## Background
Press shops still feed blanks and stack pressed parts by hand, and the heavier parts need two people. Line builders who equip medium-sized press shops want a floor-standing robot arm with four axes. The arm rides up and down a column, swings level at shoulder and elbow, and turns the tool at the wrist. Its buyers compare whole lines, so it is a middle-priced machine. We expect to build 100 a year.

## Goals
- Carry 60 kg, gripper included, anywhere in its reach.
- Reach at least 1,550 mm from the shoulder's axis, sweep at least 240° about it and turn the tool at least 320°.
- Lift through at least 350 mm at 450 mm/s or more. Shoulder and elbow turn at 100°/s or more, the tool at 200°/s or more.
- Return to a taught point within ±0.5 mm.
- Hold its height when power fails, and after any single break in the lift's drive.
- Let any motor be changed on site without taking the arm down.

## Constraints
- The presses need the tool's mounting face at every height from 1,250 to 1,500 mm above the floor.
- Existing grippers have ISO 9409-1-125-6-M10 or ISO 9409-1-80-6-M8 faces. They are electric, with an eight-pole M12 plug.
- Headroom is 2,600 mm. Floor space is 1,700 x 1,200 mm, including hoses that lie on the floor.
- The whole machine weighs no more than 1,100 kg, for the shops' trucks.
- The line's control cabinet stands apart. It takes 400 V three-phase and feeds four drives with 8.25 kW in all.
- The arm works two shifts in a fenced cell, at 5 to 40 °C, in oil mist and metal dust.

**Design reasoning**

## What 60 kg does at full reach

I make the links 700 and 1,050 mm long, 1,750 in all. The short first link keeps the elbow's motor and reducer near the column. The price is a dead zone: with the elbow folded to 140° the tool comes no nearer than 683 mm.

The load alone puts 589 N x 1.75 m = 1.03 kN m on the shoulder. With the links, estimated at 133 and 48 kg including their joints, the tilt is about 2.0 kN m. Carriage and barrel add about 176 kg, so the lift carries 417 kg, or 4.1 kN. These masses are estimates to be weighed.

## Keeping the shoulder on the lift's line

A shoulder bolted to the front of a carriage is the simple layout. It would stand about 230 mm off the lift's line, and the 2.4 kN of arm and load would add 0.54 kN m to the guides. Instead a barrel rides over the column's top and puts the shoulder on the screw's axis.

The column is a hollow D in cast iron, 172 mm in radius with a 12 mm wall. Two size 45 rails stand on its flat rear face, 254 mm apart. Their blocks are 258 mm apart in height, so 2.0 kN m of tilt gives 7.8 kN a pair, or 3.9 kN a block. The ductile-iron carriage is screwed to the blocks, and the barrel to its shelf.

The barrel's upper part is a closed steel tube, 376 mm across with a 10 mm wall. Left open along a seam, it would be about a thousand times softer in twist, by 3(r/t)².

## A lift that is quick and does not fall

A rack with a 50 mm pinion needs 4.1 kN x 25 mm = 102 N m to hold the arm, and so a reducer. A ball screw of 16 mm lead needs about 10 N m. I take a 50 x 16 screw.

A motor in line below the screw does not fit. Motor and shaft take 315 mm, and there are about 270 mm between the foot and the bearing cap. So the 3 kW motor stands beside the column and drives by a toothed belt, 30 to 48 teeth. At 3,000 rpm the lift runs at 500 mm/s. Its rated force is 9.55 N m x 1.6 x 2π / 0.016 m x 0.88 = 5.3 kN.

The motor's 20 N m brake gives 32 N m at the screw. A second brake of 32 N m sits on the screw itself, so a broken belt does not release the arm. An encoder on the screw's top end shows when screw and motor part company.

Limit switches trip 10 mm past the stroke. Polyurethane buffers touch at 35 mm and are flat at 60. The guide blocks are still on their rails there, though at the top the upper pair ends flush with the rails' ends.

## Shoulder and elbow without play

Three arcminutes of play at 1,550 mm is 1.4 mm, which rules out ordinary planetary gearboxes here. Both joints get cycloidal reducers of 121:1, whose own main bearings carry the arm.

- **Shoulder:** a 3 kW motor gives 9.55 x 121 x 0.8 = 924 N m. The reducer is rated at 1,568 N m, and its bearings at 3,920 N m against 2.0 kN m of tilt.
- **Elbow:** a 1.5 kW motor gives 462 N m. The reducer is rated at 784 N m, and its bearings at 2,156 N m against about 0.9 kN m.

The motors can peak at 2.5 times these torques, which is above both reducers' ratings. Whether the reducers' permitted acceleration torque covers these peaks is still to be confirmed.

Each motor stands upright on its joint, with a long pinion reaching down into the reducer. A needle bearing holds the pinion's tip.

## Light links and two tool faces

The links are A356 castings, 156 and 136 mm across. The second runs 187 mm lower, so it clears the first when the elbow folds. At its neck the first tube is 114 mm outside and 94 inside, a section modulus of 78 cm³. The shoulder's full 2.0 kN m of tilt gives 26 MPa there, or about 39 MPa together with its drive's 2.3 kN m peak. The shoulder and elbow housings are ductile iron, because they hold the two large reducers; the wrist's is A356.

Play matters less at the wrist, so a 50:1 planetary gearbox serves, with a 750 W motor: 2.39 x 50 x 0.92 = 110 N m.

The tool flange has the 125 mm pattern. Under it hangs a removable aluminium spool with the 80 mm pattern and the M12 socket. One arm thus takes both kinds of gripper, though the socket comes off with the spool.

## Leads across four moving axes

Three connectors on a sealed box at the base take the cabinet's cables. A 44 mm hose loops on the floor, which gives the slack for lift and shoulder, and climbs to a bracket beside the shoulder motor. Leads then run to couplings under a canopy on the first link. A loose loop passes below the elbow into the second link, and a 24 mm hose loops round the wrist. Leads through the centres of shoulder and elbow would be tidier, but the pinions stand there.

## What a hundred a year allows

Column, carriage, housings and links are sand-cast, since patterns pay at this volume and give hollow, ribbed shapes. They need draft, and machining stock on their seats. Base and barrel are cut plate, welded and then machined, so that weld distortion is cut away. Bearing blocks are milled from bar, and guards are folded sheet. Motors, reducers, screw, guides, bearings, brakes and connectors are bought.

Dowels set the screw parallel to the rails. Where two pins locate a piece, one is a diamond pin, so that the holes' spacing may scatter.

## Building it and opening it again

The column is built lying down: rails, stops, then the finished screw with its bearings. It goes onto the welded base, followed by lift motor, belt and second brake. The carriage is screwed on. The barrel, with the shoulder reducer already on it, is lowered over the column. Links, elbow and wrist follow outward, then the leads.

The shoulder, elbow and wrist motors lift out upward. For the lift motor, the belt or the second brake, the carriage is first let down on its lower buffers.

## Check against the brief

**Load and reach:** reach is met, 1,750 mm against 1,550. For 60 kg centred under the tool face, the lift's rated 5.3 kN exceeds the 4.1 kN it carries, and the joints' bearings are rated above their tilt. The cast links' strength isn't shown yet: their fatigue limit, with the alloy's temper and the notches at the pockets, has to be worked out against the 39 MPa. For an offset load the wrist gearbox's tilt rating is to be confirmed.

**Sweep and tool turn:** the joints give 270° and 360°, so both are met. The hoses are to be tested at the ends of travel.

**Lift and speeds:** met; 400 mm at 500 mm/s, and 148, 120 and 250°/s at shoulder, elbow and tool.

**Tool height:** met with both faces; the large one covers 1,234 to 1,634 mm, the small one 1,147 to 1,547.

**Repeatability:** to be tested.

**Holding height:** met for power loss and a broken belt; each brake holds about three times the load. Missed for a broken screw, nut or thrust bearing, which nothing backs up. Spring-applied clamps on the carriage must grip the rails when power is off or the carriage falls; their force, their trigger and their room between the guide blocks have to be worked out. The drop before the second brake or the clamps grip is to be tested.

**Motor change:** met by the layout for the wrist, and for the lift as long as its motor can still lower the carriage. Missed if that motor is dead: the carriage must then be held from below while both brakes are released to let it down; a jack and its seat have to be designed. Missed for shoulder and elbow: their motors lift out too, but with its motor off the joint is free to swing. A lock that fits at whatever angle the joint has stopped must be bolted across it first; its shape, its seats and how strong it must be have to be worked out.

**Headroom:** met; 2,276 mm at the top of the stroke, 2,336 with the buffers flat.

**Floor space:** the floor plate is 1,380 x 640 mm. With the hose loop and the bends of the cabinet's cables it comes to about 1,525 x 1,035, which is met with the lift 100 mm above its lowest point. The loop is to be tested at other heights.

**Mass:** met on estimates of 807 to about 920 kg, to be weighed.

**Supply:** met; the motors add up to 8.25 kW at 400 V.

**Grippers:** met for the 80 mm face, whether the gripper centres in its 50 mm recess or on its rim. The rim is turned to the standard's 100 mm; at 104 mm it would not enter a gripper that centres there. Missed for the 125 mm face: it is there, but the M12 socket comes off with the spool, so those grippers need a bracket for it. That bracket must come with the arm and stay on the tool flange; a place clear of the gripper is still to be found.

**Two shifts in oil mist and dust:** to be tested, at 5 and at 40 °C too. The life of screw, guides, belt and reducers is still to be calculated. The rails and the screw are open and rely on wipers and an automatic lubricator.

**Cost:** not costed. Parts and labour must be priced before release to see whether it can sell as a middle-priced machine.

One more weak spot: the rotary joints have no hard stops. Only the controller keeps them from winding up their hoses. At shoulder and elbow a torn hose can bare 400 V leads, and at the wrist it cuts off the gripper, so all three need cushioned stops that catch the loaded arm at full speed without cracking its links or reducers. They must leave 240° of sweep and 320° of tool turn; whether their travel fits is to be calculated.

The model that follows does not have these changes yet. It must not be released without them.

design.py (build123d, millimetres) builds the pieces and their assembly, and ends with product, the parts list, where each made piece names the folder of its shop programs. Part 1 of 5:

FILE: design.py
"""Four-axis lifting-column arm for 60 kg: lift, shoulder, elbow and wrist.

The lift and the shoulder share the z axis; the base reaches out along -x. Pieces of the base, the column and the
carriage have their origin on that axis at floor level; those of a joint have it on the joint's axis.
"""
import functools
import math
from dataclasses import dataclass, replace

from build123d import *


UP, DOWN, REAR, FRONT, FAR, NEAR = (0, 0, 1), (0, 0, -1), (1, 0, 0), (-1, 0, 0), (0, 1, 0), (0, -1, 0)
CUT = Mode.SUBTRACT
DRAFT = math.tan(math.radians(1.2))
LEAD_IN = 1  # chamfer on bores and spigots
EDGE_BREAK, ROUGH_BREAK = 0.5, 1  # chamfer on a cut edge that a hand meets, and on a plasma-cut, rolled or cast one
SLIP, TURNED, MILLED, LOOSE = 0.04, 0.08, 0.16, 0.3  # play of a spigot in a ground or bored seat, a turned one, a milled one, and one that only guides
TIGHT = 0.01  # on the diameter of a dowel or a bearing's journal
PITCH = {3: 0.5, 4: 0.7, 5: 0.8, 6: 1, 8: 1.25, 10: 1.5, 12: 1.75, 16: 2, 20: 2.5}
CLEARANCE = {3: 3.4, 4: 4.5, 5: 5.5, 6: 6.6, 8: 9, 10: 11, 12: 13.5, 16: 17.5, 20: 22}
HEAD = {3: 5.5, 4: 7, 5: 8.5, 6: 10, 8: 13, 10: 16, 12: 18, 16: 24, 20: 30}
COUNTERBORE = {5: 10, 6: 11, 8: 15, 10: 18, 12: 20, 16: 26}
GLAND_PITCH, PLUG_PITCH = 1.5, 1
TAPER_PLUG = {8: (PLUG_PITCH, 8), 10: (PLUG_PITCH, 8), 14: (1.5, 10)}  # DIN 906: pitch and length
DOWEL, SMALL_DOWEL, DOWEL_ROOM = (10, 24), (6, 20), 3  # each stands half in either piece
COLUMN_DOWEL, TOOL_DOWEL = (12, 24), (10, 20)
# Where a round dowel or a close pilot already locates a piece, a diamond pin clocks it, so that their distance may scatter
DIAMOND_LAND, DIAMOND_ANGLE = {6: 1, 8: 1.6, 10: 2.5, 12: 2.5}, 60  # its lands by its size, and the angle of the flats beside each, as DIN 6321 C
ZERO_PIN = (6, 8)  # at a joint's zero, a gauge with two pins enters a hole in each of its halves


@dataclass
class Holes:
    """A row of like holes: their mouths, the way out of the metal, and their size."""
    at: list
    out: tuple
    d: float
    depth: float
    through: bool = True
    pitch: float = 0
    reamed: bool = False
    sink: tuple = (0, 0)

    def seats(self, lift=0):
        """Where the screws' heads bear, z along the screw."""
        return [Plane(Vector(p) + Vector(self.out) * (lift - self.sink[1]), z_dir=self.out).location for p in self.at]

    def threads(self):
        return [{"male": False, "d": self.d, "pitch": self.pitch, "from": list(p), "to": list(Vector(p) - Vector(self.out) * self.depth)} for p in self.at]


def clear(m, at, out, depth, sunk=0):
    return Holes(at, out, CLEARANCE[m], depth, sink=(COUNTERBORE[m], sunk) if sunk else (0, 0))


def tapped(m, at, out, depth, through=False, pitch=None):
    return Holes(at, out, m, depth, through, pitch or PITCH[m])


def reamed(d, at, out, depth, through=False):
    return Holes(at, out, d, depth, through, reamed=True)


def dowelled(dowel, at, out, through=0):
    """Reamed holes for dowels: blind, or through a wall of the given thickness."""
    return reamed(dowel[0], at, out, through or dowel[1] / 2 + DOWEL_ROOM, bool(through))


def polar(r, *angles):
    return [(r * math.cos(math.radians(a)), r * math.sin(math.radians(a))) for a in angles]


def ring(r, count, first=0):
    return polar(r, *(first + 360 * k / count for k in range(count)))


def grid(us, vs):
    return [(u, v) for u in us for v in vs]


def both(v, middle=0):
    return (middle - v, middle + v)


def on_z(z, spots):
    return [(x, y, z) for x, y in spots]


def on_x(x, spots):
    return [(x, y, z) for y, z in spots]


def on_y(y, spots):
    return [(x, y, z) for x, z in spots]


def radial(angle):
    return (*polar(1, angle)[0], 0)


def on_round(r, angle, *heights):
    """Mouths on a drum's side, and the way out of it."""
    return [(*polar(r, angle)[0], z) for z in heights], radial(angle)


def zero_hole(r, angle, z):
    return reamed(ZERO_PIN[0], *on_round(r, angle, z), ZERO_PIN[1])


# ---------------------------------------------------------------- axes
FIRST_LINK, SECOND_LINK = 700, 1050
SHOULDER_POSE, ELBOW_POSE = -19, 64  # from straight ahead
WRIST_POSE = 135  # from the wrist's zero, where the spool's port lies under the saddle, so that the tool hose wraps alike both ways
LIFT_DOWN, LIFT_UP = 100, 300  # the controller's stroke
# Past each end of that stroke the limit switch trips, then the buffers touch, then they are squeezed flat. From 500 mm/s with full load, about 590 J,
# the brakes close within 25 and take 21 J a mm, and the buffers 120 J. The guide blocks stay on the rails to the last
LIFT_TRIP, LIFT_RUN_OUT, LIFT_SQUEEZE = 10, 35, 25
LIFT_RANGE = (-LIFT_DOWN - LIFT_RUN_OUT, LIFT_UP + LIFT_RUN_OUT)
SHOULDER_SWING, ELBOW_SWING, WRIST_SWING = 135, 140, 180
PAYLOAD = 60


# ---------------------------------------------------------------- servo motors
@dataclass(frozen=True)
class Motor:
    square: float
    pilot: float
    pcd: float
    screw: int
    flange: float
    frame: float  # heights of the stator frame, the brake housing and the encoder cap
    rear: float
    cap: float
    cap_d: float
    shaft: float
    shaft_l: float
    key: tuple
    stator_d: float
    rotor_d: float
    bearing: tuple
    tie: int
    plug: float
    torque: float
    boxed: bool = False  # the encoder's cap is as square as the frame

    @property
    def spots(self):
        return ring(self.pcd / 2, 4, 45)

    @property
    def tie_spots(self):
        return ring(0.52 * self.square, 4, 29)

    @property
    def key_z(self):
        return -self.shaft_l + 6 + self.key[2] / 2

    @property
    def sockets(self):
        """Power, brake and encoder: the foot of each socket on the -x side, and its thread."""
        room, apart = self.rear - self.frame, (0.2 if self.boxed else 0.14) * self.square
        return [((-self.square / 2, -apart, self.frame + 0.45 * room), self.plug),
                ((-self.square / 2, apart, self.frame + 0.72 * room), BRAKE_PLUG),
                ((-self.cap_d / 2, 0, self.cap - 12), SIGNAL_PLUG)]


SIGNAL_PLUG, BRAKE_PLUG, WRIST_PLUG, POWER_PLUG = 12, 15, 17, 28  # no two sockets of a motor take the same plug
SOCKET_L, PILOT_H = 12, 3
BIG_MOTOR = Motor(186, 114.3, 200, 12, 18, 106, 190, 236, 84, 35, 79, (10, 8, 45), 150, 88, (40, 80, 18), 8, POWER_PLUG, 9.55)
MID_MOTOR = Motor(130, 110, 145, 8, 12, 80, 150, 190, 76, 22, 55, (6, 6, 28), 104, 60, (25, 52, 15), 6, POWER_PLUG, 4.77)
SMALL_MOTOR = Motor(80, 70, 90, 5, 8, 62, 100, 125, 80, 19, 35, (6, 6, 20), 64, 38, (20, 42, 12), 3, WRIST_PLUG, 2.39, True)

# ---------------------------------------------------------------- floor plate and base
PLATE_X, PLATE_Y, PLATE_T, PLATE_R = (-930, 450), 320, 30, 20
FOOT_X, FOOT_Y, FOOT_T, FOOT_R = (-685, 325), 270, 35, 50
FOOT_TOP = PLATE_T + FOOT_T
FOOT_OPENING = ((-600, -85), both(185), 20)
BASE_X, BASE_Y, WALL, EDGE_R = (-630, -69), 215, 12, 5
DECK_Z, DECK_T = 372, 20
DECK_UNDER, INNER_Y = DECK_Z - DECK_T, BASE_Y - WALL
WINDOW = ((-542, -267), (119, 301), 22)
BELT_GAP = 82  # half the opening in the rear wall
FOOT_SPOTS = grid((-540, -40, 190), both(243)) + grid((-657,), both(100))
CHOCK, CHOCK_SPOTS = (36, 44, 40), grid((FOOT_X[1] + 18,), both(205))
PLATE_HOLES = (tapped(20, on_z(PLATE_T, FOOT_SPOTS), UP, PLATE_T, True), tapped(16, on_z(PLATE_T, CHOCK_SPOTS), UP, PLATE_T, True),
               clear(20, on_z(PLATE_T, grid((PLATE_X[0] + 45, PLATE_X[1] - 45), both(PLATE_Y - 45))), UP, PLATE_T))
CHOCK_HOLE = clear(16, [(0, 0, CHOCK[2])], UP, CHOCK[2])
FOOT_BOLTS = clear(20, on_z(FOOT_TOP, FOOT_SPOTS), UP, FOOT_T)
SIDE_HOLES = {way: tapped(6, on_y(way * BASE_Y, grid((-493, -329), (315, 360))), (0, way, 0), WALL, True) for way in (-1, 1)}

# ---------------------------------------------------------------- lift drive
MOTOR_X = -451
SLIDE, SLIDE_T = (200, 220), 15  # the motor's plate, drawn along x to tension the belt
LIFT_MOTOR_Z = DECK_Z + SLIDE_T
DECK_OPENING = (both(70, MOTOR_X), both(60), 50)
BAR_L, BAR_Y, BAR_H, BAR_LIP, BAR_SCREWS = 210, (100, 140), 25, 11, (50, 125)
BAR_HEEL, BAR_RELIEF = 6, 1  # the bar stands on its heel only, so that its screws press the lip on the plate
SLIDE_PILOT = BIG_MOTOR.pilot + MILLED - SLIP
BAR_HOLES = clear(12, on_z(BAR_H, grid(both(BAR_SCREWS[0]), (BAR_SCREWS[1],))), UP, BAR_H)
TENSIONER, TENSIONER_X = (20, 60, 22), -577
TENSIONER_SPOTS = grid((0,), both(19))
TENSIONER_HOLES = (clear(8, on_z(TENSIONER[2], TENSIONER_SPOTS), UP, TENSIONER[2]), clear(6, [(-TENSIONER[0] / 2, 0, SLIDE_T / 2)], FRONT, TENSIONER[0]))
SLIDE_HOLES = (tapped(BIG_MOTOR.screw, on_z(SLIDE_T, BIG_MOTOR.spots), UP, SLIDE_T, True), tapped(6, [(-SLIDE[0] / 2, 0, SLIDE_T / 2)], FRONT, 22))
DECK_GLAND = (-586, -56)
BELT_PITCH, BELT_W, BELT_T, BELT_Z, PITCH_LINE = 8, 40, 2.4, 300, 0.69  # HTD 8M
MOTOR_TEETH, SCREW_TEETH, GROOVE_R, GROOVE_DEPTH = 30, 48, 2.6, 3.4
PULLEY_W, PULLEY_HUB = 50, (58, 72)
SCREW_D, LEAD, BALL_GROOVE, THREAD_Z, TURNS = 50, 16, (7.5, 3), 418, 45
THRUST, THRUST_Z = (35, 72, 17), 366  # 7207 pair
TOP_BEARING, TOP_BEARING_Z = (25, 52, 15), 1160  # 6205
SCREW_TOP = TOP_BEARING_Z + TOP_BEARING[2] + 5
CIRCLIP_T, CIRCLIP_GROOVE, CIRCLIP_W = 1.2, {20: 19, 25: 23.9}, {20: 2.3, 25: 2.7}
PULLEY_SEAT, BRAKE_SEAT, BRAKE_SHOULDER, PULLEY_NUT = 30, 20, 23, 25
PULLEY_KEY, BRAKE_KEY = (8, 7, 36), (6, 6, 28)
BRAKE_D, BRAKE_H, BRAKE_PCD, BRAKE_PLATE_T = 126, 55, 112, 11.5
BRAKE_PILOT, BRAKE_HUB = 60, (-44, -4)  # the hub's ends, from the brake's face

# ---------------------------------------------------------------- column
COLUMN_R, COLUMN_WALL, COLUMN_TOP = 172, 12, 1264
COLUMN_X, FLOOR_X, SEAT_X, LEDGE_X = -68, -52, -41, -37  # back of the D, floor of the channel, rail seats, their ledges
COLUMN_Y, CHANNEL_Y = 158, 100
FLANGE_R, FLANGE_TOP, LEG_Z, APRON_Z = 222, 422, 272, 340
COLUMN_SPOTS = polar(196, *(180 + 17 * (k - 3.5) for k in range(8)))
COLUMN_PINS = polar(198, *both(34, 180))
RAIL_Y, RAIL_Z, RAIL_L, RAIL_END, RAIL_PITCH, RAIL_SCREWS = 127, 277.5, 985, 47.5, 105, 9
RAIL_SECTION = ((0, 22.5), (10, 22.5), (16, 16.5), (23, 16.5), (29, 22.5), (35, 22.5), (38, 19.5))  # size 45 profile rail, ISO 12090-1
RAIL_H, RAIL_W, RAIL_FLOAT, CAP_T = RAIL_SECTION[-1][0], 2 * RAIL_SECTION[0][1], 0.3, 4
RAIL_HOLES = clear(12, on_x(RAIL_H, [(0, RAIL_END + RAIL_PITCH * k) for k in range(RAIL_SCREWS)]), REAR, RAIL_H, 17)
BLOCK_H, BLOCK_W, BLOCK_L, BLOCK_GAP, BLOCK_PATTERN, BLOCK_Z = 60, 86, 139, 9.5, 60, (575, 833)
BLOCK_HOLES = tapped(10, on_x(BLOCK_H, grid(both(BLOCK_PATTERN / 2), both(BLOCK_PATTERN / 2))), REAR, 17)  # slim block, 60 x 60 M10
HOUSING_X, HOUSING_Y, HOUSING_Z, HOUSING_MOUTH = 44, 62, (346, 416), 58  # the screw's thrust bearing block
HOUSING_SPOTS, CAP_SPOTS = grid(both(50), (362, 400)), grid(both(32), both(32))
HOUSING_HOLES = (clear(10, on_x(HOUSING_X, HOUSING_SPOTS), REAR, HOUSING_X - FLOOR_X, 20), tapped(8, on_z(HOUSING_Z[0], CAP_SPOTS), DOWN, 18))
HOUSING_PINS = dowelled(DOWEL, on_x(FLOOR_X, grid(both(50), (sum(HOUSING_Z) / 2,))), FRONT)
THRUST_CAP_T, THRUST_CAP_BORE, THRUST_CAP_GAP = 14, 60, 0.3  # the gap lets its screws clamp the outer rings
THRUST_CAP_TOP = HOUSING_Z[0] - THRUST_CAP_GAP
THRUST_CAP_Z = THRUST_CAP_TOP - THRUST_CAP_T
THRUST_CAP_HOLES = clear(8, on_z(THRUST_CAP_Z, CAP_SPOTS), DOWN, THRUST_CAP_T, 8.5)
TOP_BLOCK_X, TOP_BLOCK_Y, TOP_BLOCK_Z = 36, 56, (TOP_BEARING_Z - 8, TOP_BEARING_Z + 22)
TOP_BLOCK_SPOTS = grid(both(43), (sum(TOP_BLOCK_Z) / 2,))
TOP_BLOCK_HOLES = clear(10, on_x(TOP_BLOCK_X, TOP_BLOCK_SPOTS), REAR, TOP_BLOCK_X - FLOOR_X, 12)
TOP_BLOCK_PINS = dowelled(DOWEL, on_x(FLOOR_X, grid(both(24), (sum(TOP_BLOCK_Z) / 2,))), FRONT)
ENCODER, ENCODER_EAR, ENCODER_SPOTS, MAGNET = (30, 18), 4, grid((0,), both(33)), (10, 4)  # on the screw's top end
ENCODER_HOLES, ENCODER_SEAT_HOLES = clear(4, on_z(ENCODER_EAR, ENCODER_SPOTS), UP, ENCODER_EAR), tapped(4, on_z(TOP_BLOCK_Z[1], ENCODER_SPOTS), UP, 10)
MAGNET_HOLE, ENCODER_LEAD_Z = tapped(6, [(0, 0, SCREW_TOP)], UP, 10), TOP_BLOCK_Z[1] + 10
NUT_D, NUT_L, NUT_FLANGE, NUT_FLATS, NUT_FLANGE_T = 75, 110, 110, 85, 16  # DIN 69051 form B
NUT_SPOTS = polar(46.5, *(side + a for side in (90, 270) for a in (-45, -15, 15, 45)))
BRACKET_X, BRACKET_Y, BRACKET_Z, BRACKET_SEAT = (-48, 50), 56, (644, 760), 58
BRACKET_SPOTS, STRIKER_SPOTS = grid(both(45), (672, 746)), grid((-24, 20), both(43))
BRACKET_HOLES = (tapped(10, on_z(BRACKET_Z[0], NUT_SPOTS), DOWN, 17), tapped(10, on_x(BRACKET_X[1], BRACKET_SPOTS), REAR, 17), tapped(8, on_z(BRACKET_Z[1], STRIKER_SPOTS), UP, 14))
BRACKET_PINS, PAD_PINS = (dowelled(DOWEL, on_x(BRACKET_X[1], grid(both(40), (709,))), out) for out in (REAR, FRONT))
STRIKER_X, STRIKER_WING, STRIKER_Y, STRIKER_T, STRIKER_GAP = (-40, 44), 10, 82, 20, 54
STRIKER_HOLES, STRIKER_Z = clear(8, on_z(STRIKER_T, STRIKER_SPOTS), UP, STRIKER_T), (BRACKET_Z[1], BRACKET_Z[1] + STRIKER_T)
BUFFER, BUFFER_X, LANE_Y, STOP = (50, 22, 36), -15, 71, (62, 22, 80)
BUFFER_FOOT, BUFFER_R, BUFFER_WELL, BUFFER_SPOTS = 4, 3, 8, grid(both(15), (0,))  # two screws, down wells in the block, keep a buffer square in its lane
BUFFER_H, BUFFER_HOLES = BUFFER_FOOT + BUFFER[2], clear(4, on_z(BUFFER_FOOT, BUFFER_SPOTS), UP, BUFFER_FOOT)
STOP_Z = (STRIKER_Z[0] + LIFT_RANGE[0] - BUFFER_H, STRIKER_Z[1] + LIFT_RANGE[1] + BUFFER_H)
STOP_SCREWS, STOP_PIN = (26, 66), 46  # from the buffer's face
STOP_HOLES = (clear(8, on_x(STOP[0], [(0, -s) for s in STOP_SCREWS]), REAR, STOP[0], 9), tapped(4, [(BUFFER_X - FLOOR_X + x, y, 0) for x, y in BUFFER_SPOTS], UP, 10),
              dowelled(DOWEL, [(0, 0, -STOP_PIN)], FRONT))
SWITCH, SWITCH_SCREWS, SWITCH_Y = (10, 18, 32), both(11), 47
# A rebate in the nut bracket, flush with the striker's edge, makes one long dog of the two: a limit switch stays covered until the buffers are flat
DOG_X, DOG_Y, DOG_Z = STRIKER_X[0], SWITCH_Y - SWITCH[1] / 2 - 2, (BRACKET_Z[0], STRIKER_Z[1])
SWITCH_Z = [DOG_Z[0] - LIFT_DOWN - LIFT_TRIP, DOG_Z[1], DOG_Z[1] + LIFT_UP + LIFT_TRIP]  # each trips as the dog's end reaches its middle
SPLITTER, SPLITTER_ANGLE, SPLITTER_Z, SPLITTER_SCREWS = (20, 26, 84), 220, 470, both(32)
LEG_SPOTS = grid(((COLUMN_X + SEAT_X) / 2,), (*both(112), *both(142)))
LEG_PINS = grid(((COLUMN_X + SEAT_X) / 2,), both(RAIL_Y))
BRAKE_SPOTS = ring(BRAKE_PCD / 2, 3)
BRAKE_PLATE_Z, BRAKE_PLATE_Y, BRAKE_PAD = LEG_Z - BRAKE_PLATE_T, 156, BRAKE_D / 2 + 3
GUARD_T, GUARD_RELIEF = 2, 1  # two guards shut the belt in, one under the deck and one round the screw's pulley
GUARD_Y, GUARD_CORNER = BRAKE_PAD + GUARD_T, 2 * GUARD_T + GUARD_RELIEF
TROUGH_X, TROUGH_Z, TROUGH_FLANGE = (-526, -70), 269, ((-515, -230), 94)
TROUGH_SPOTS = grid((-500, -245), both(83))
TROUGH_HOLES, DECK_GUARD_HOLES = clear(5, on_z(DECK_UNDER - GUARD_T, TROUGH_SPOTS), DOWN, GUARD_T), tapped(5, on_z(DECK_UNDER, TROUGH_SPOTS), DOWN, 10)
SHROUD_X, SHROUD_FACET, SHROUD_TOP, SHROUD_NOTCH = COLUMN_X + 1, 28, 336, (SEAT_X + 2, LEG_Z + 1)  # half an octagon round the pulley
SHROUD_LIP = ((GUARD_Y - 2 * GUARD_T, 25), (HOUSING_X + 1, 50))
SHROUD_SPOTS = grid(both(15), (BRAKE_PLATE_Z + BRAKE_PLATE_T / 2,))
SHROUD_HOLES = [clear(5, on_y(way * GUARD_Y, SHROUD_SPOTS), (0, way, 0), GUARD_T) for way in (-1, 1)]
BRAKE_EDGE_HOLES = [tapped(5, on_y(way * BRAKE_PAD, SHROUD_SPOTS), (0, way, 0), 10) for way in (-1, 1)]
BRAKE_PLATE_HOLES = (clear(8, on_z(BRAKE_PLATE_Z, LEG_SPOTS), DOWN, BRAKE_PLATE_T), tapped(6, on_z(BRAKE_PLATE_Z, BRAKE_SPOTS), DOWN, BRAKE_PLATE_T, True))
BRAKE_PLATE_PINS = dowelled(SMALL_DOWEL, on_z(BRAKE_PLATE_Z, LEG_PINS), DOWN, BRAKE_PLATE_T)
BACK_T = FLOOR_X - COLUMN_X
COLUMN_FACE_HOLES = (
    tapped(12, on_x(SEAT_X, grid(both(RAIL_Y), [RAIL_Z + p[2] for p in RAIL_HOLES.at])), REAR, SEAT_X - COLUMN_X, True),
    tapped(10, on_x(FLOOR_X, HOUSING_SPOTS + TOP_BLOCK_SPOTS), REAR, BACK_T, True),
    tapped(8, on_x(FLOOR_X, grid(both(LANE_Y), [z + way * s for z, way in zip(STOP_Z, (-1, 1)) for s in STOP_SCREWS])), REAR, BACK_T, True),
    tapped(3, on_x(FLOOR_X, [(SWITCH_Y, z + s) for z in SWITCH_Z for s in SWITCH_SCREWS]), REAR, 8),
    Holes(on_x(FLOOR_X, [(SWITCH_Y, z) for z in SWITCH_Z] + [(0, ENCODER_LEAD_Z)]), REAR, 9, BACK_T))
# These dowels hold the screw's line parallel to the rails, and take the lift's force and the buffers' in shear
CHANNEL_PINS = dowelled(DOWEL, HOUSING_PINS.at + TOP_BLOCK_PINS.at + on_x(FLOOR_X, grid(both(LANE_Y), (STOP_Z[0] - STOP_PIN, STOP_Z[1] + STOP_PIN))), REAR, BACK_T)
COLUMN_FOOT_HOLES = (tapped(16, on_z(DECK_Z, COLUMN_SPOTS), DOWN, 29), dowelled(COLUMN_DOWEL, on_z(DECK_Z, COLUMN_PINS), DOWN), tapped(8, on_z(LEG_Z, LEG_SPOTS), DOWN, 16),
                     dowelled(SMALL_DOWEL, on_z(LEG_Z, LEG_PINS), DOWN))
COLUMN_SIDE_HOLES = (tapped(4, [(*polar(COLUMN_R, SPLITTER_ANGLE)[0], SPLITTER_Z + s) for s in SPLITTER_SCREWS], radial(SPLITTER_ANGLE), COLUMN_WALL + 1, True),
                     Holes([(*polar(COLUMN_R, SPLITTER_ANGLE)[0], SPLITTER_Z)], radial(SPLITTER_ANGLE), 20, COLUMN_WALL + 1))
DECK_WAY = (-110, 90)  # a gland keeps the switches' cable off the belt
DECK_HOLES = (clear(16, on_z(DECK_Z, COLUMN_SPOTS), UP, DECK_T), reamed(COLUMN_DOWEL[0], on_z(DECK_Z, COLUMN_PINS), UP, COLUMN_DOWEL[1] / 2),
              tapped(12, on_z(DECK_Z, grid(both(BAR_SCREWS[0], MOTOR_X), both(BAR_SCREWS[1]))), UP, DECK_T, True),
              tapped(8, on_z(DECK_Z, [(TENSIONER_X, y) for _, y in TENSIONER_SPOTS]), UP, DECK_T, True),
              tapped(32, on_z(DECK_Z, [DECK_GLAND]), UP, DECK_T, True, GLAND_PITCH), tapped(12, on_z(DECK_Z, [DECK_WAY]), UP, DECK_T, True, GLAND_PITCH))

# ---------------------------------------------------------------- carriage and barrel
CARRIAGE_X, CARRIAGE_Y, CARRIAGE_Z = (-14, 44), 190, 503
BLOCK_FACE = SEAT_X + BLOCK_H
BLOCK_SEAT_Y, SKIRT_Y, CAST_STOCK = (80, RAIL_Y + BLOCK_W / 2), 177, 3
DATUM_H, BLOCK_FLOAT = 7, 1  # the near blocks lie against a datum edge, the far ones have room
BLOCK_SEATS = ((-BLOCK_SEAT_Y[1], -BLOCK_SEAT_Y[0]), (BLOCK_SEAT_Y[0], BLOCK_SEAT_Y[1] + BLOCK_FLOAT))
RIDGE_X, RIDGE_Y, HOLLOW_X, HOLLOW_Y = 72, (82, 66), 52, (70, 65)
SHELF_R, SHELF_Z = 210, (914, 938)
GUSSET_T, GUSSET_Z, GUSSET_X = 22, 780, 192  # under the shelf: its thickness at the ridge, its foot and its tip
BARREL_R, SHELL_T, APRON_ANGLE = 188, 10, 96  # a closed tube, whose front runs on down as an apron
SKIRT_Z, SHELL_Z, COLLAR_T = 757, (948, 1428), 10
COLLAR_R, COLLAR_SPOTS = 168, polar(199, *both(10), *both(50), *both(90))
COLLAR_PLATE, COLLAR_FACED, WELD_GAP = 12, CARRIAGE_X[0] - 3, 0.5  # the plate, and how far forward its underside is faced
HORN_ANGLE, HORN_W = 110, 4  # the collar's ends taper off inside the shell, which spreads the shoulder's torque at the welds' ends
COLLAR_END = APRON_ANGLE - math.degrees(WELD_GAP / BARREL_R)
COLLAR_HOLES = clear(10, on_z(COLLAR_T, COLLAR_SPOTS), UP, COLLAR_T)
COLLAR_PINS = polar(199, *both(30))
COLLAR_PIN_HOLES = reamed(8, on_z(COLLAR_T, COLLAR_PINS), UP, COLLAR_T, True)
SHELL_HOLES = [tapped(5, *on_round(BARREL_R, a, 771, 814, 896), SHELL_T + 0.5, True) for a in both(106)]
CROWN_D, CROWN_BORE, CROWN_T, CROWN_PCD = 402, 270, 30, 316
CROWN_SPOTS, CROWN_PIN = ring(CROWN_PCD / 2, 12, 15), polar(CROWN_PCD / 2, 0)
TOP_Z, TOP_T, TOP_SPIGOT, PILOT_DEPTH = SHELL_Z[1] + CROWN_T, 27, 8, 3
CROWN_HOLES, CROWN_PIN_HOLE = clear(12, on_z(0, CROWN_SPOTS), DOWN, CROWN_T, 13), dowelled(DOWEL, on_z(CROWN_T, CROWN_PIN), UP)
PUMP_AT, PUMP_D, PUMP_Z, CUP_D = (94, -110), 90, (672, 771, 850), 82
PUMP_SPOTS = grid(both(14, PUMP_AT[1]), (PUMP_Z[0] - 10,))
MANIFOLD, MANIFOLD_Z, MANIFOLD_PORTS = (18, 84, 20), 545, [13 * k for k in range(-2, 3)]
MANIFOLD_SPOTS = grid(both(36), (MANIFOLD_Z,))
LABEL_Y, LABEL_Z, LABEL_T = (-166, -96), (558, 628), 1
LABEL_SPOTS = grid((LABEL_Y[0] + 5, LABEL_Y[1] - 5), (LABEL_Z[1] - 5,))
SKIRT_WAYS, NUT_WAY = (678, 716), BRACKET_Z[0] - NUT_FLANGE_T / 2  # for the grease lines
CARRIAGE_HOLES = (
    clear(10, on_x(CARRIAGE_X[1], [(y + p[1], z + p[2]) for y, z in grid(both(RAIL_Y), BLOCK_Z) for p in BLOCK_HOLES.at]), REAR, CARRIAGE_X[1] - BLOCK_FACE, 11),
    clear(10, on_x(RIDGE_X, BRACKET_SPOTS), REAR, RIDGE_X - BRACKET_X[1], 11),
    tapped(6, on_x(CARRIAGE_X[1], PUMP_SPOTS), REAR, 13), tapped(4, on_x(RIDGE_X, MANIFOLD_SPOTS), REAR, 10),
    tapped(3, on_x(CARRIAGE_X[1], LABEL_SPOTS), REAR, 8), Holes([(RIDGE_X, 0, NUT_WAY)], REAR, 9, RIDGE_X - HOLLOW_X))
SHELF_HOLES = tapped(10, on_z(SHELF_Z[1], COLLAR_SPOTS), UP, SHELF_Z[1] - SHELF_Z[0], True)
SHELF_PIN_HOLES = reamed(8, on_z(SHELF_Z[1], COLLAR_PINS), UP, 13)
SKIRT_HOLES = [Holes(on_y(way * CARRIAGE_Y, grid((0,), SKIRT_WAYS)), (0, way, 0), 9, CARRIAGE_Y - SKIRT_Y + 1) for way in (-1, 1)]
SKIRT_TAPS = [tapped(6, on_y(way * CARRIAGE_Y, grid((-6,), [517 + 94 * k for k in range(3)])), (0, way, 0), CARRIAGE_Y - SKIRT_Y + 1, True) for way in (-1, 1)]


# ---------------------------------------------------------------- link tubes
@dataclass(frozen=True)
class Tube:
    d: float
    length: float
    wall: float
    neck: float  # diameter of the pockets' floor
    bore: float
    spigot: float
    pocket: float
    bolt_r: float
    screw: int

    @property
    def spots(self):
        """Four screws in each of the four pockets."""
        return polar(self.bolt_r, *(90 * k + a for k in range(4) for a in POCKET_ANGLES))

    @property
    def pin(self):
        return polar(self.bolt_r, 45)

    def holes(self, end):
        z, out = ((0, DOWN), (self.length, UP))[end]
        return clear(self.screw, on_z(z, self.spots), out, TUBE_FLANGE + SEAT_PAD + 1), reamed(PIN_D, on_z(z, self.pin), out, PIN_L / 2 + 3)

    def screw_seats(self, end):
        z, out = ((TUBE_FLANGE, UP), (self.length - TUBE_FLANGE, DOWN))[end]
        return clear(self.screw, on_z(z, self.spots), out, TUBE_FLANGE)

    def stub_holes(self, x, z, way=1):
        return (tapped(self.screw, [(x, way * u, z + v) for u, v in self.spots], (way, 0, 0), 18), reamed(PIN_D, [(x, u, z + v) for u, v in self.pin], (way, 0, 0), PIN_L / 2 + 3))

    @property
    def seat_cuts(self):
        """The flats behind a flange on which the heads bear: across the pocket from, to, and their height over the axis."""
        (u1, v1), (u2, v2), r = *polar(self.bolt_r, *POCKET_ANGLES[2:]), HEAD[self.screw] / 2 + 0.3
        return [(-v1 - r, v1 + r, u1 - r), (v2 - r, v2 + r, u2 - r), (-v2 - r, -v2 + r, u2 - r)]


POCKET_ANGLES, TUBE_FLANGE, SEAT_PAD, SEAT_CUTTER, RIB, SPIGOT_H, PIN_D, PIN_L = (-30, -10, 10, 30), 15, 1.5, 8, (15, 20), 4, 8, 20
FIRST_START, FIRST_END, SECOND_START, SECOND_END = 190, 140, 100, 138  # from the joints' axes to the tubes' flanges
FIRST_Z, SECOND_Z = 1608, 1421
FIRST_TUBE = Tube(156, FIRST_LINK - FIRST_START - FIRST_END, 14, 114, 94, 106, 95, 66, 10)
SECOND_TUBE = Tube(136, SECOND_LINK - SECOND_START - SECOND_END, 8, 100, 80, 92, 188, 58, 8)
POST_D, POST_H, POST_SEAT = 20, 30, 67
POST_SPOTS = grid(both(28), both(60, FIRST_TUBE.length / 2))
POST_HOLES = replace(tapped(6, on_y(FIRST_TUBE.d / 2, POST_SPOTS), FAR, 26, True), sink=(POST_D + 1, FIRST_TUBE.d / 2 - POST_SEAT))


# ---------------------------------------------------------------- shoulder and elbow: two-stage cycloidal reducers
@dataclass(frozen=True)
class Joint:
    motor: Motor
    tube: Tube
    face: float  # height of the reducer's output face; the sizes below are measured from it
    carrier: float
    length: float
    case: float
    flange_d: float
    flange: tuple
    pcd: float
    case_screws: tuple
    out_screws: tuple  # size, radius, and half the angle of each pair
    module: float
    ring: float  # bore of the O-ring on the output face
    d: float  # the housing
    bottom: float
    top: float
    mouth: float
    stub: float
    seal: tuple
    hub_d: float  # the pinion
    motor_z: float
    cycloid: tuple  # radius of the pin ring, of a pin, and the eccentricity
    pose: float  # of the case on the carrier

    @property
    def case_ring(self):
        """Bore and height of the O-ring between case and housing."""
        return self.case - 5, self.flange[1] + 8

    @property
    def web(self):
        return (self.length + 8, self.length + 24)

    @property
    def discs(self):
        middle = (self.length + 10) / 2
        return [(38.2, middle - 0.2), (middle + 0.2, self.length - 28.2)]

    @property
    def pillars(self):
        return 0.42 * self.cycloid[0], ring(0.62 * self.cycloid[0], 3, 60)

    @property
    def case_spots(self):
        return ring(self.pcd / 2, self.case_screws[1], 180 / self.case_screws[1])

    @property
    def out_spots(self):
        return polar(self.out_screws[1], *(a for k in range(3) for a in both(self.out_screws[2], 60 + 120 * k)))

    @property
    def crank_spots(self):
        return ring(self.module * (PINION_TEETH + SPUR_TEETH) / 2, 3)

    @property
    def case_holes(self):
        return clear(self.case_screws[0], on_z(self.flange[0], self.case_spots), DOWN, self.flange[1] - self.flange[0])

    @property
    def out_holes(self):
        return tapped(self.out_screws[0], on_z(0, self.out_spots), DOWN, 1.6 * self.out_screws[0])

    @property
    def seat_holes(self):
        return tapped(self.case_screws[0], on_z(self.flange[1], self.case_spots), DOWN, 2 * self.case_screws[0] + 1)

    @property
    def out_pin(self):
        """Clocks the carrier, between a pair of its screws."""
        return polar(self.out_screws[1], 60)

    @property
    def case_pin(self):
        """Clocks the case in its housing."""
        return dowelled(SMALL_DOWEL, [(self.pcd / 2, 0, self.flange[1])], DOWN)

    @property
    def stub_holes(self):
        return self.tube.stub_holes(self.stub, FIRST_Z - self.face, 1 if self.stub > 0 else -1)

    @property
    def grease_port(self):
        return tapped(8, [(0, -self.d / 2, self.length + 1)], NEAR, (self.d - self.case) / 2 + 1, True, PLUG_PITCH)

    @property
    def zero_hole(self):
        return zero_hole(self.d / 2, -90, self.flange[1] + 12)

    @property
    def shaft_end(self):
        return self.motor_z - self.motor.shaft_l

    @property
    def pinion_top(self):
        return self.shaft_end + self.motor.key[2] + 6

    @property
    def grub_hole(self):
        return tapped(6, [(-self.hub_d / 2, 0, self.motor_z + self.motor.key_z)], FRONT, (self.hub_d - self.motor.shaft) / 2 + 1, True)


PINION_TEETH, SPUR_TEETH, CYCLOID_PINS, GEAR_Z, BACKLASH, PINION_NECK, CHIP_ROOM = 18, 54, 40, (5, 17), 0.08, 18, 5
REDUCTION = 1 + SPUR_TEETH // PINION_TEETH * CYCLOID_PINS
OUT_WASHER = {12: (13, 20, 2), 16: (17, 28, 2.5)}  # ISO 7092, hardened
NEEDLE, NEEDLE_SEAT, NEEDLE_PLAY, PINION_TIP, TOOTH_START = (12, 16, 10), 14, 0.03, -12.5, 1.5  # HK1210 in the output's seat carries each pinion's tip
CRANK_D, ECCENTRIC_D, CARRIER_BORE, RUN = 18, 28, 34, 0.06  # RUN: play on the diameter of what turns
HOUSING_WALL, HOUSING_LID, HOUSING_EDGE, BLEND, SMALL_BLEND, CORD, GROOVE = 11, 18, 4, 8, 5, 3, (4, 2.3)
SHOULDER = Joint(BIG_MOTOR, FIRST_TUBE, TOP_Z + TOP_T - PILOT_DEPTH, 204, 104, 240, 280, (28, 53), 260, (12, 12), (16, 78, 14), 1.25, 186, 310, 36, 218, 200, FIRST_START, (30, 52, 8), 56, 258, (100, 4, 1.5), 180 + SHOULDER_POSE)
ELBOW = Joint(MID_MOTOR, FIRST_TUBE, 1494, 160, 84, 190, 222, (22, 42), 206, (8, 16), (12, 59, 16), 1, 144, 238, 8, 206, MID_MOTOR.pilot, -FIRST_END, (25, 47, 8), 40, 206, (77, 3, 1.2), -ELBOW_POSE)
TOP_HOLES = (tapped(12, on_z(TOP_T, CROWN_SPOTS), UP, TOP_T, True), clear(16, on_z(-TOP_SPIGOT, SHOULDER.out_spots), DOWN, TOP_SPIGOT + TOP_T - PILOT_DEPTH))
TOP_PINS = (dowelled(DOWEL, on_z(0, CROWN_PIN), DOWN), dowelled(DOWEL, on_z(TOP_T - PILOT_DEPTH, SHOULDER.out_pin), UP))
TOP_ZERO = zero_hole(CROWN_D / 2, 90, 12)
DRAIN_ANGLE, DRAIN_Z, DRAIN_R = 120, 11, 72  # old grease leaves from under a crank's gear, out to the barrel's rim
TOP_DRAIN = (Holes(on_z(TOP_T - PILOT_DEPTH, polar(DRAIN_R, DRAIN_ANGLE)), UP, 13, TOP_T - PILOT_DEPTH - DRAIN_Z + 7, False),
             Holes(*on_round(CROWN_D / 2, DRAIN_ANGLE, DRAIN_Z), 12.5, CROWN_D / 2 - DRAIN_R, False), tapped(14, *on_round(CROWN_D / 2, DRAIN_ANGLE, DRAIN_Z), 12, pitch=TAPER_PLUG[14][0]))
LID_D, LID_T, LID_BORE, LID_FLAT, LID_TURN = 270, 28, 100, 130, 15
LID_SCREWS = (114, 8)
LID_SPOTS = ring(*LID_SCREWS, 22.5)
SEAT_D, SEAT_T = 250, SHOULDER.motor_z - SHOULDER.top - LID_T  # the motor's seat on the lid
ARM_SPOTS = grid(both(20), (LID_T / 2,))
LID_HOLES = (clear(10, on_z(LID_T, LID_SPOTS), UP, LID_T, 11), tapped(12, on_z(LID_T, BIG_MOTOR.spots), UP, 18), tapped(8, on_x(-LID_FLAT, ARM_SPOTS), FRONT, 14))
SEAT_HOLES = clear(12, on_z(SEAT_T, BIG_MOTOR.spots), UP, SEAT_T)
SHOULDER_TOP_HOLES = tapped(10, on_z(SHOULDER.top, ring(*LID_SCREWS, 22.5 + LID_TURN)), UP, HOUSING_LID, True)
ELBOW_TOP_HOLES = tapped(8, on_z(ELBOW.top, MID_MOTOR.spots), UP, HOUSING_LID, True)
ELBOW_VENT = tapped(8, on_z(ELBOW.top, polar(98, 132)), UP, HOUSING_LID, True, PLUG_PITCH)  # the room under the motor breathes through it
HOSE_D, CONDUIT_D, TOOL_HOSE_D, HOSE_HOLE, CONDUIT_HOLE = 44, 27, 24, 50.5, 32.5
FITTINGS = {50: (HOSE_D, 40), 32: (CONDUIT_D, 24), 25: (TOOL_HOSE_D, 18)}  # by thread: the hose that its socket grips, and the bore for the leads
BAND_D, BAND_W, BANDS = HOSE_D - 1, 12, (((-200, 0, -12), UP), ((-226, -4, -115), (0.38, 0.06, 1)))  # they squeeze the dress hose's sleeve; measured from the shoulder's lid
HOSE_ARM_T, HOSE_ARM_W, HOSE_ARM_Z, HOSE_ARM_L, HOSE_ARM_NOSE, HOSE_X = 4, 84, (2, 74), 112, 30, 70  # its origin is on the lid's flat
HOSE_ARM_HOLES = clear(8, on_x(-HOSE_ARM_T, ARM_SPOTS), FRONT, HOSE_ARM_T)
CANOPY_X, CANOPY_Y, CANOPY_H, CANOPY_T = (-90, 150), 52, 108, 3
CANOPY_SPOTS = [(z - FIRST_TUBE.length / 2, y) for y, z in POST_SPOTS]
JUNCTION, JUNCTION_ENDS, JUNCTION_SPOTS, JUNCTION_SCREWS = (62, 30, 34), 41, ((-25, 40), (65, 70)), both(24)
CANOPY_HOLES = (clear(6, on_z(CANOPY_T, CANOPY_SPOTS), UP, CANOPY_T), Holes(on_z(CANOPY_H, CANOPY_SPOTS), UP, 14, CANOPY_T),
                tapped(3, on_y(CANOPY_T - CANOPY_Y, [(x, z + s) for x, z in JUNCTION_SPOTS for s in JUNCTION_SCREWS]), FAR, CANOPY_T, True))

# ---------------------------------------------------------------- elbow hub, measured from the reducer's output face
HUB_D, HUB_BOTTOM, HUB_EDGE, HUB_ROOF, HUB_ROOM, HUB_MOUTH, HUB_LIP = 172, -154, 6, 24, 150, 140, 14
HUB_AXIS = SECOND_Z - ELBOW.face
HUB_COVER_D, HUB_COVER_T, HUB_COVER_SPOTS = 160, 2, ring(75, 4, 45)
HUB_BOLTS = replace(clear(12, on_z(-HUB_ROOF, ELBOW.out_spots), DOWN, HUB_ROOF), sink=(OUT_WASHER[12][1] + 1, 2))
HUB_COVER_HOLES = clear(4, on_z(-HUB_COVER_T, HUB_COVER_SPOTS), DOWN, HUB_COVER_T)
HUB_RIM_HOLES = tapped(4, on_z(HUB_BOTTOM, HUB_COVER_SPOTS), DOWN, 9.5)
HUB_PORT = tapped(10, [(0, HUB_D / 2, -47)], FAR, (HUB_D - HUB_ROOM) / 2 + 1, True, PLUG_PITCH)  # spare, for a gripper's air line
HUB_STUB_HOLES = SECOND_TUBE.stub_holes(SECOND_START, HUB_AXIS)
HUB_PIN, HUB_ZERO = dowelled(DOWEL, on_z(0, ELBOW.out_pin), UP), zero_hole(HUB_D / 2, -90, -HUB_ROOF / 2)
HUB_DRAIN_R = 46  # old grease leaves from under a crank's gear, out through the roof
HUB_DRAIN = (Holes([(0, HUB_DRAIN_R, 0)], UP, 8, HUB_ROOF / 2 + 4, False), Holes([(0, HUB_D / 2, -HUB_ROOF / 2)], FAR, 7, HUB_D / 2 - HUB_DRAIN_R, False),
             tapped(8, [(0, HUB_D / 2, -HUB_ROOF / 2)], FAR, 10, pitch=PLUG_PITCH))
COUPLING_D, COUPLING_HOLE, COUPLING_L, COUPLING_OUT, COUPLING_SOCKET = 40, 40.5, 26, 24, 14  # parts the elbow's loop from the second link's loom

# ---------------------------------------------------------------- wrist, measured from the reducer's output face
WRIST_Z, WRIST_D, WRIST_ENDS, WRIST_WALL, WRIST_LID = 1360, 200, (-13, 165), 10, 15
WRIST_AXIS, WRIST_RATIO = SECOND_Z - WRIST_Z, 50
PLANET_OUT, PLANET_PILOT, PLANET_BODY, PLANET_FLANGE, PLANET_FLANGE_Z, PLANET_L, PLANET_RECESS = 80, 110, 100, 145, (29, 37), 140, 40
PLANET_SEAT = PLANET_PILOT + TURNED - SLIP
PLANET_SPOTS, PLANET_OUT_SPOTS = ring(67.5, 8, 22.5), ring(31.5, 8, 22.5)
PLANET_HOLES = clear(5, on_z(PLANET_FLANGE_Z[0], PLANET_SPOTS), DOWN, PLANET_FLANGE_Z[1] - PLANET_FLANGE_Z[0])
PLANET_OUT_HOLES, PLANET_PIN = tapped(6, on_z(0, PLANET_OUT_SPOTS), DOWN, 13), dowelled(SMALL_DOWEL, on_z(0, polar(31.5, 0)), DOWN)
WRIST_SEAL, WRIST_SHELF, WRIST_ROOM = (160, 180, 12), 18, 152
SADDLE_ANGLE, SADDLE_Z, SADDLE_SCREWS, WRIST_EXIT = 130, 131, both(26), -96
ENTRY, ENTRY_Y, ENTRY_WINDOW, ENTRY_R = (90, 38, 14), -67, (60, 28), 8  # the motor's three plugs pass the window, and a split frame shuts it round their leads
ENTRY_SPOTS, ENTRY_WAYS, MOTOR_LEAD = grid(both(38), (0,)), (22, 0, -22), 6
ENTRY_HOLES = clear(4, on_z(ENTRY[2], ENTRY_SPOTS), UP, ENTRY[2])
ZERO_ANGLE = -60
WRIST_ZERO = zero_hole(WRIST_D / 2, ZERO_ANGLE, 15)
WRIST_SEAT_HOLES = tapped(5, on_z(PLANET_FLANGE_Z[1], PLANET_SPOTS), DOWN, 12)
WRIST_TOP_HOLES = (tapped(5, on_z(WRIST_ENDS[1], SMALL_MOTOR.spots), UP, WRIST_LID, True), tapped(4, on_z(WRIST_ENDS[1], [(x, ENTRY_Y) for x, _ in ENTRY_SPOTS]), UP, WRIST_LID, True))
WRIST_STUB_HOLES = SECOND_TUBE.stub_holes(-SECOND_END, WRIST_AXIS, -1)
SADDLE_HOLES = [tapped(5, [(*polar(WRIST_D / 2, SADDLE_ANGLE)[0], SADDLE_Z + s)], radial(SADDLE_ANGLE), WRIST_WALL + 0.5, s < 0) for s in SADDLE_SCREWS]
EXIT_SEAT = 64
EXIT_HOLE = replace(tapped(25, [(WRIST_EXIT, -SECOND_TUBE.d / 2, WRIST_AXIS)], NEAR, 32, True, GLAND_PITCH), sink=(36, SECOND_TUBE.d / 2 - EXIT_SEAT))
TOOL_D, TOOL_T, TOOL_RECESS, TOOL_RECESS_H, TOOL_SPOTS, TOOL_PIN = 160, 26, 80, 8, ring(62.5, 6, 30), polar(62.5, 0)  # ISO 9409-1-125-6-M10
TOOL_HOLES = (clear(6, on_z(TOOL_RECESS_H - TOOL_T, PLANET_OUT_SPOTS), DOWN, TOOL_T - TOOL_RECESS_H, 7), tapped(10, on_z(-TOOL_T, TOOL_SPOTS), DOWN, 16), reamed(TOOL_DOWEL[0], on_z(-TOOL_T, TOOL_PIN), DOWN, 13),
              dowelled(SMALL_DOWEL, [(x, y, TOOL_RECESS_H - TOOL_T) for x, y, _ in PLANET_PIN.at], DOWN, TOOL_T - TOOL_RECESS_H))
TOOL_ZERO = zero_hole(TOOL_D / 2, ZERO_ANGLE + WRIST_POSE, (WRIST_ENDS[0] - TOOL_T) / 2)
SPOOL_D, SPOOL_T, SPOOL_NECK, SPOOL_FOOT, SPOOL_FOOT_T, SPOOL_L, SPOOL_BORE, SPOOL_SPIGOT, SPOOL_PORT_Z = 150, 13, 80, 100, 22, 87, 50, 6, -42
SPOOL_HOLES = (clear(10, on_z(0, TOOL_SPOTS), UP, SPOOL_T), reamed(TOOL_DOWEL[0], on_z(0, TOOL_PIN), UP, SPOOL_T, True))
SPOOL_FOOT_HOLES = (tapped(8, on_z(-SPOOL_L, ring(40, 6, 30)), DOWN, 12), reamed(8, on_z(-SPOOL_L, polar(40, 0)), DOWN, 12))  # ISO 9409-1-80-6-M8
SPOOL_PORT = replace(tapped(25, [(0, -SPOOL_NECK / 2, SPOOL_PORT_Z)], NEAR, 19, True, GLAND_PITCH), sink=(36, 5))
SPOOL_SOCKET = replace(tapped(16, [(0, SPOOL_NECK / 2, SPOOL_PORT_Z)], FAR, 17, True, GLAND_PITCH), sink=(24, 3))
SOCKET_BACK, TOOL_PLUG, TOOL_LEAD = 24, (15, 14, 46), 8  # the socket is a feed-through; the plug's diameter, and its ends behind the socket's seat

# ---------------------------------------------------------------- connector box
BOX_X, BOX_Y, BOX_TOP, BOX_T = (70, 250), 165, 258, 3
BOX_FLOOR, BOX_SPOTS = FOOT_TOP + BOX_T, grid((100, 215), both(138))
GASKET_T, GASKET_GAP, RIM_W, LID_INSET = 3, 2, 18, 10  # the lid squeezes its foam gasket by a third on a welded rim
RIM_Z = BOX_TOP - 2 * BOX_T - GASKET_GAP
BOX_LID_SPOTS = grid((BOX_X[0] + LID_INSET, BOX_X[1] - LID_INSET), (*both(BOX_Y - LID_INSET), *both(52))) + grid((sum(BOX_X) / 2,), both(BOX_Y - LID_INSET))
BOX_STUDS, LID_STUD = grid(both(141), (241,)), (205, 85)  # earth studs
HAN_Y, HAN_Z, HAN_CUTOUT, HAN_PATTERN, HAN_FLANGE, HAN_BODY = (-108, 0, 108), 176, (35, 60), (32, 83), (43, 93, 4), (43, 73, 29)  # size 10B, EN 175301-801
HAN_SPOTS = grid(both(HAN_PATTERN[0] / 2), both(HAN_PATTERN[1] / 2))
HOOD_L, HOOD_NOSE, HOOD_GLAND = 66, 54, (32, 24)
HOSE_PORT, CONDUIT_PORT, LEAD_PORTS = (175, 200), (115, 120), ((105, 215), (140, 215))

BOX_HOLES = (clear(4, on_x(BOX_X[1], [(y + u, HAN_Z + v) for y in HAN_Y for u, v in HAN_SPOTS]), REAR, BOX_T), clear(6, on_x(BOX_X[1], BOX_STUDS), REAR, BOX_T),
             Holes(on_y(-BOX_Y, [HOSE_PORT]), NEAR, HOSE_HOLE, BOX_T), Holes(on_y(-BOX_Y, [CONDUIT_PORT]), NEAR, CONDUIT_HOLE, BOX_T), Holes(on_y(BOX_Y, LEAD_PORTS), FAR, 12.5, BOX_T))
RIM_HOLES = tapped(4, on_z(RIM_Z + BOX_T, BOX_LID_SPOTS), UP, BOX_T, True)
BOX_LID_HOLES = (clear(4, on_z(BOX_TOP, BOX_LID_SPOTS), UP, BOX_T), clear(6, on_z(BOX_TOP, [LID_STUD]), UP, BOX_T))
BOARD, BOARD_AT, BOARD_T, SPACER_H = (90, 110), (135, 75), 1.6, 15
BOARD_SPOTS = grid(both(BOARD[0] / 2 - 5), both(BOARD[1] / 2 - 5))
CELL_AT = (-26, -5)  # the holder's plus pin
CELL_PEGS = [(CELL_AT[0] + x, CELL_AT[1] + y) for x, y in ((2.75, 6), (49.25, -6))]
BOARD_PLUGS, BOARD_PLUG_H = {"cabinet": (22, 44), "switches": (-18, 44), "lift": (-24, -44), "arm": (14, -44)}, 7
TERMINAL_BLOCKS, TERMINAL_PITCH = 18, 5.2
TERMINALS, TERMINALS_AT, TERMINALS_SCREWS, EARTH_AT = (62, 48), (195, -55), both(55), (215, 60)
SERRATED, LUG_T, LUG_L, SPACER_STUD = (6.4, 11, 0.7), 1.5, 22, 8
EARTH_HOLE = replace(tapped(6, on_z(FOOT_TOP, [EARTH_AT]), UP, 16), sink=(14, SERRATED[2]))  # its spot face stays bare
FOOT_HOLES = (FOOT_BOLTS, tapped(6, on_z(FOOT_TOP, BOX_SPOTS), UP, 14),
              tapped(3, on_z(FOOT_TOP, [(BOARD_AT[0] + x, BOARD_AT[1] + y) for x, y in BOARD_SPOTS]), UP, 8),
              tapped(5, on_z(FOOT_TOP, [(TERMINALS_AT[0], TERMINALS_AT[1] + s) for s in TERMINALS_SCREWS]), UP, 12))
TRAY_HOLES = [clear(row.d, [(x, y, BOX_FLOOR) for x, y, _ in row.at], UP, BOX_T) for row in (*FOOT_HOLES[1:], EARTH_HOLE)]

# ---------------------------------------------------------------- holes of bought parts
GLAND_THREAD, FITTING_THREAD = 8, 12
PULLEY_GRUB = tapped(8, [(-PULLEY_HUB[0] / 2, 0, PULLEY_HUB[1] - 18)], FRONT, (PULLEY_HUB[0] - BIG_MOTOR.shaft) / 2 + 1, True)
SWITCH_HOLES = replace(clear(3, on_x(SWITCH[0], grid((0,), SWITCH_SCREWS)), REAR, SWITCH[0]), sink=(6, 4))
SPLITTER_HOLES = replace(clear(4, on_x(SPLITTER[0], grid((0,), SPLITTER_SCREWS)), REAR, SPLITTER[0]), sink=(8, 5))
PUMP_HOLES = clear(6, on_x(CARRIAGE_X[1] - PUMP_AT[0] + 5, [(y - PUMP_AT[1], z - PUMP_Z[0]) for y, z in PUMP_SPOTS]), REAR, 5)
PUMP_PORT = tapped(12, [(0, 0, 0)], DOWN, 10, pitch=GLAND_PITCH)
MANIFOLD_HOLES = clear(4, on_x(MANIFOLD[0], [(y, 0) for y, _ in MANIFOLD_SPOTS]), REAR, MANIFOLD[0])
HAN_HOLES = clear(4, on_z(HAN_FLANGE[2], HAN_SPOTS), UP, HAN_FLANGE[2])
JUNCTION_EAR = 5
JUNCTION_HOLES = clear(3, on_z(JUNCTION_EAR, grid((0,), JUNCTION_SCREWS)), UP, JUNCTION_EAR)


# ================================================================ features
def block(xs, ys, zs, r=0, mode=Mode.ADD):
    """A block between limits, its upright corners rounded by r."""
    with BuildSketch(Plane.XY.offset(zs[0])) as plan:
        with Locations((sum(xs) / 2, sum(ys) / 2)):
            RectangleRounded(xs[1] - xs[0], ys[1] - ys[0], r) if r else Rectangle(xs[1] - xs[0], ys[1] - ys[0])
    extrude(plan.sketch, zs[1] - zs[0], mode=mode)


def rod(d, start, way, length, mode=Mode.ADD):
    with Locations(Plane(start, z_dir=way)):
        Cylinder(d / 2, length, align=(Align.CENTER, Align.CENTER, Align.MIN), mode=mode)


def disc(d, z0, z1, mode=Mode.ADD):
    rod(d, (0, 0, z0), UP, z1 - z0, mode)


def outline(points, plane=Plane.XY):
    """A closed outline; a point's third figure rounds that corner."""
    with BuildSketch(plane) as sketch:
        Polygon(*(p[:2] for p in points), align=None)
        for p in points:
            if len(p) > 2 and p[2]:
                fillet(sketch.vertices().sort_by_distance((*p[:2], 0))[0], p[2])
    return sketch.sketch


def mirrored(half):
    """The points of a half outline, and their mirror images across the first axis."""
    return [*half, *((p[0], -p[1], *p[2:]) for p in reversed(half))]


def turned(profile, mode=Mode.ADD, at=Plane.XY):
    """A body of revolution from (radius, height) points."""
    revolve(outline(profile, Plane(at.origin, x_dir=at.x_dir, z_dir=-at.y_dir)), Axis(at.origin, at.z_dir), mode=mode)


def seat(d, depth, mouth, out, lead=LEAD_IN):
    """A machined bore with its lead-in."""
    turned([(0, 0), (d / 2 + lead, 0), (d / 2, -lead), (d / 2, -depth), (0, -depth)], CUT, Plane(mouth, z_dir=out))


def spigot(d, height, foot, out, play=SLIP):
    r = (d - play) / 2
    turned([(0, 0), (r, 0), (r, height - LEAD_IN), (r - LEAD_IN, height), (0, height)], at=Plane(foot, z_dir=out))


def drill(*rows):
    """Cuts rows of holes; a blind thread has its core hole three pitches deeper."""
    for row in rows:
        steps = [(row.d, row.depth), row.sink]
        if row.pitch and not row.through:
            steps.append((row.d - row.pitch, row.depth + 3 * row.pitch))
        with Locations(*(Plane(p, z_dir=row.out) for p in row.at)):
            for d, depth in steps:
                if d:
                    Cylinder(d / 2, depth, align=(Align.CENTER, Align.CENTER, Align.MAX), mode=CUT)
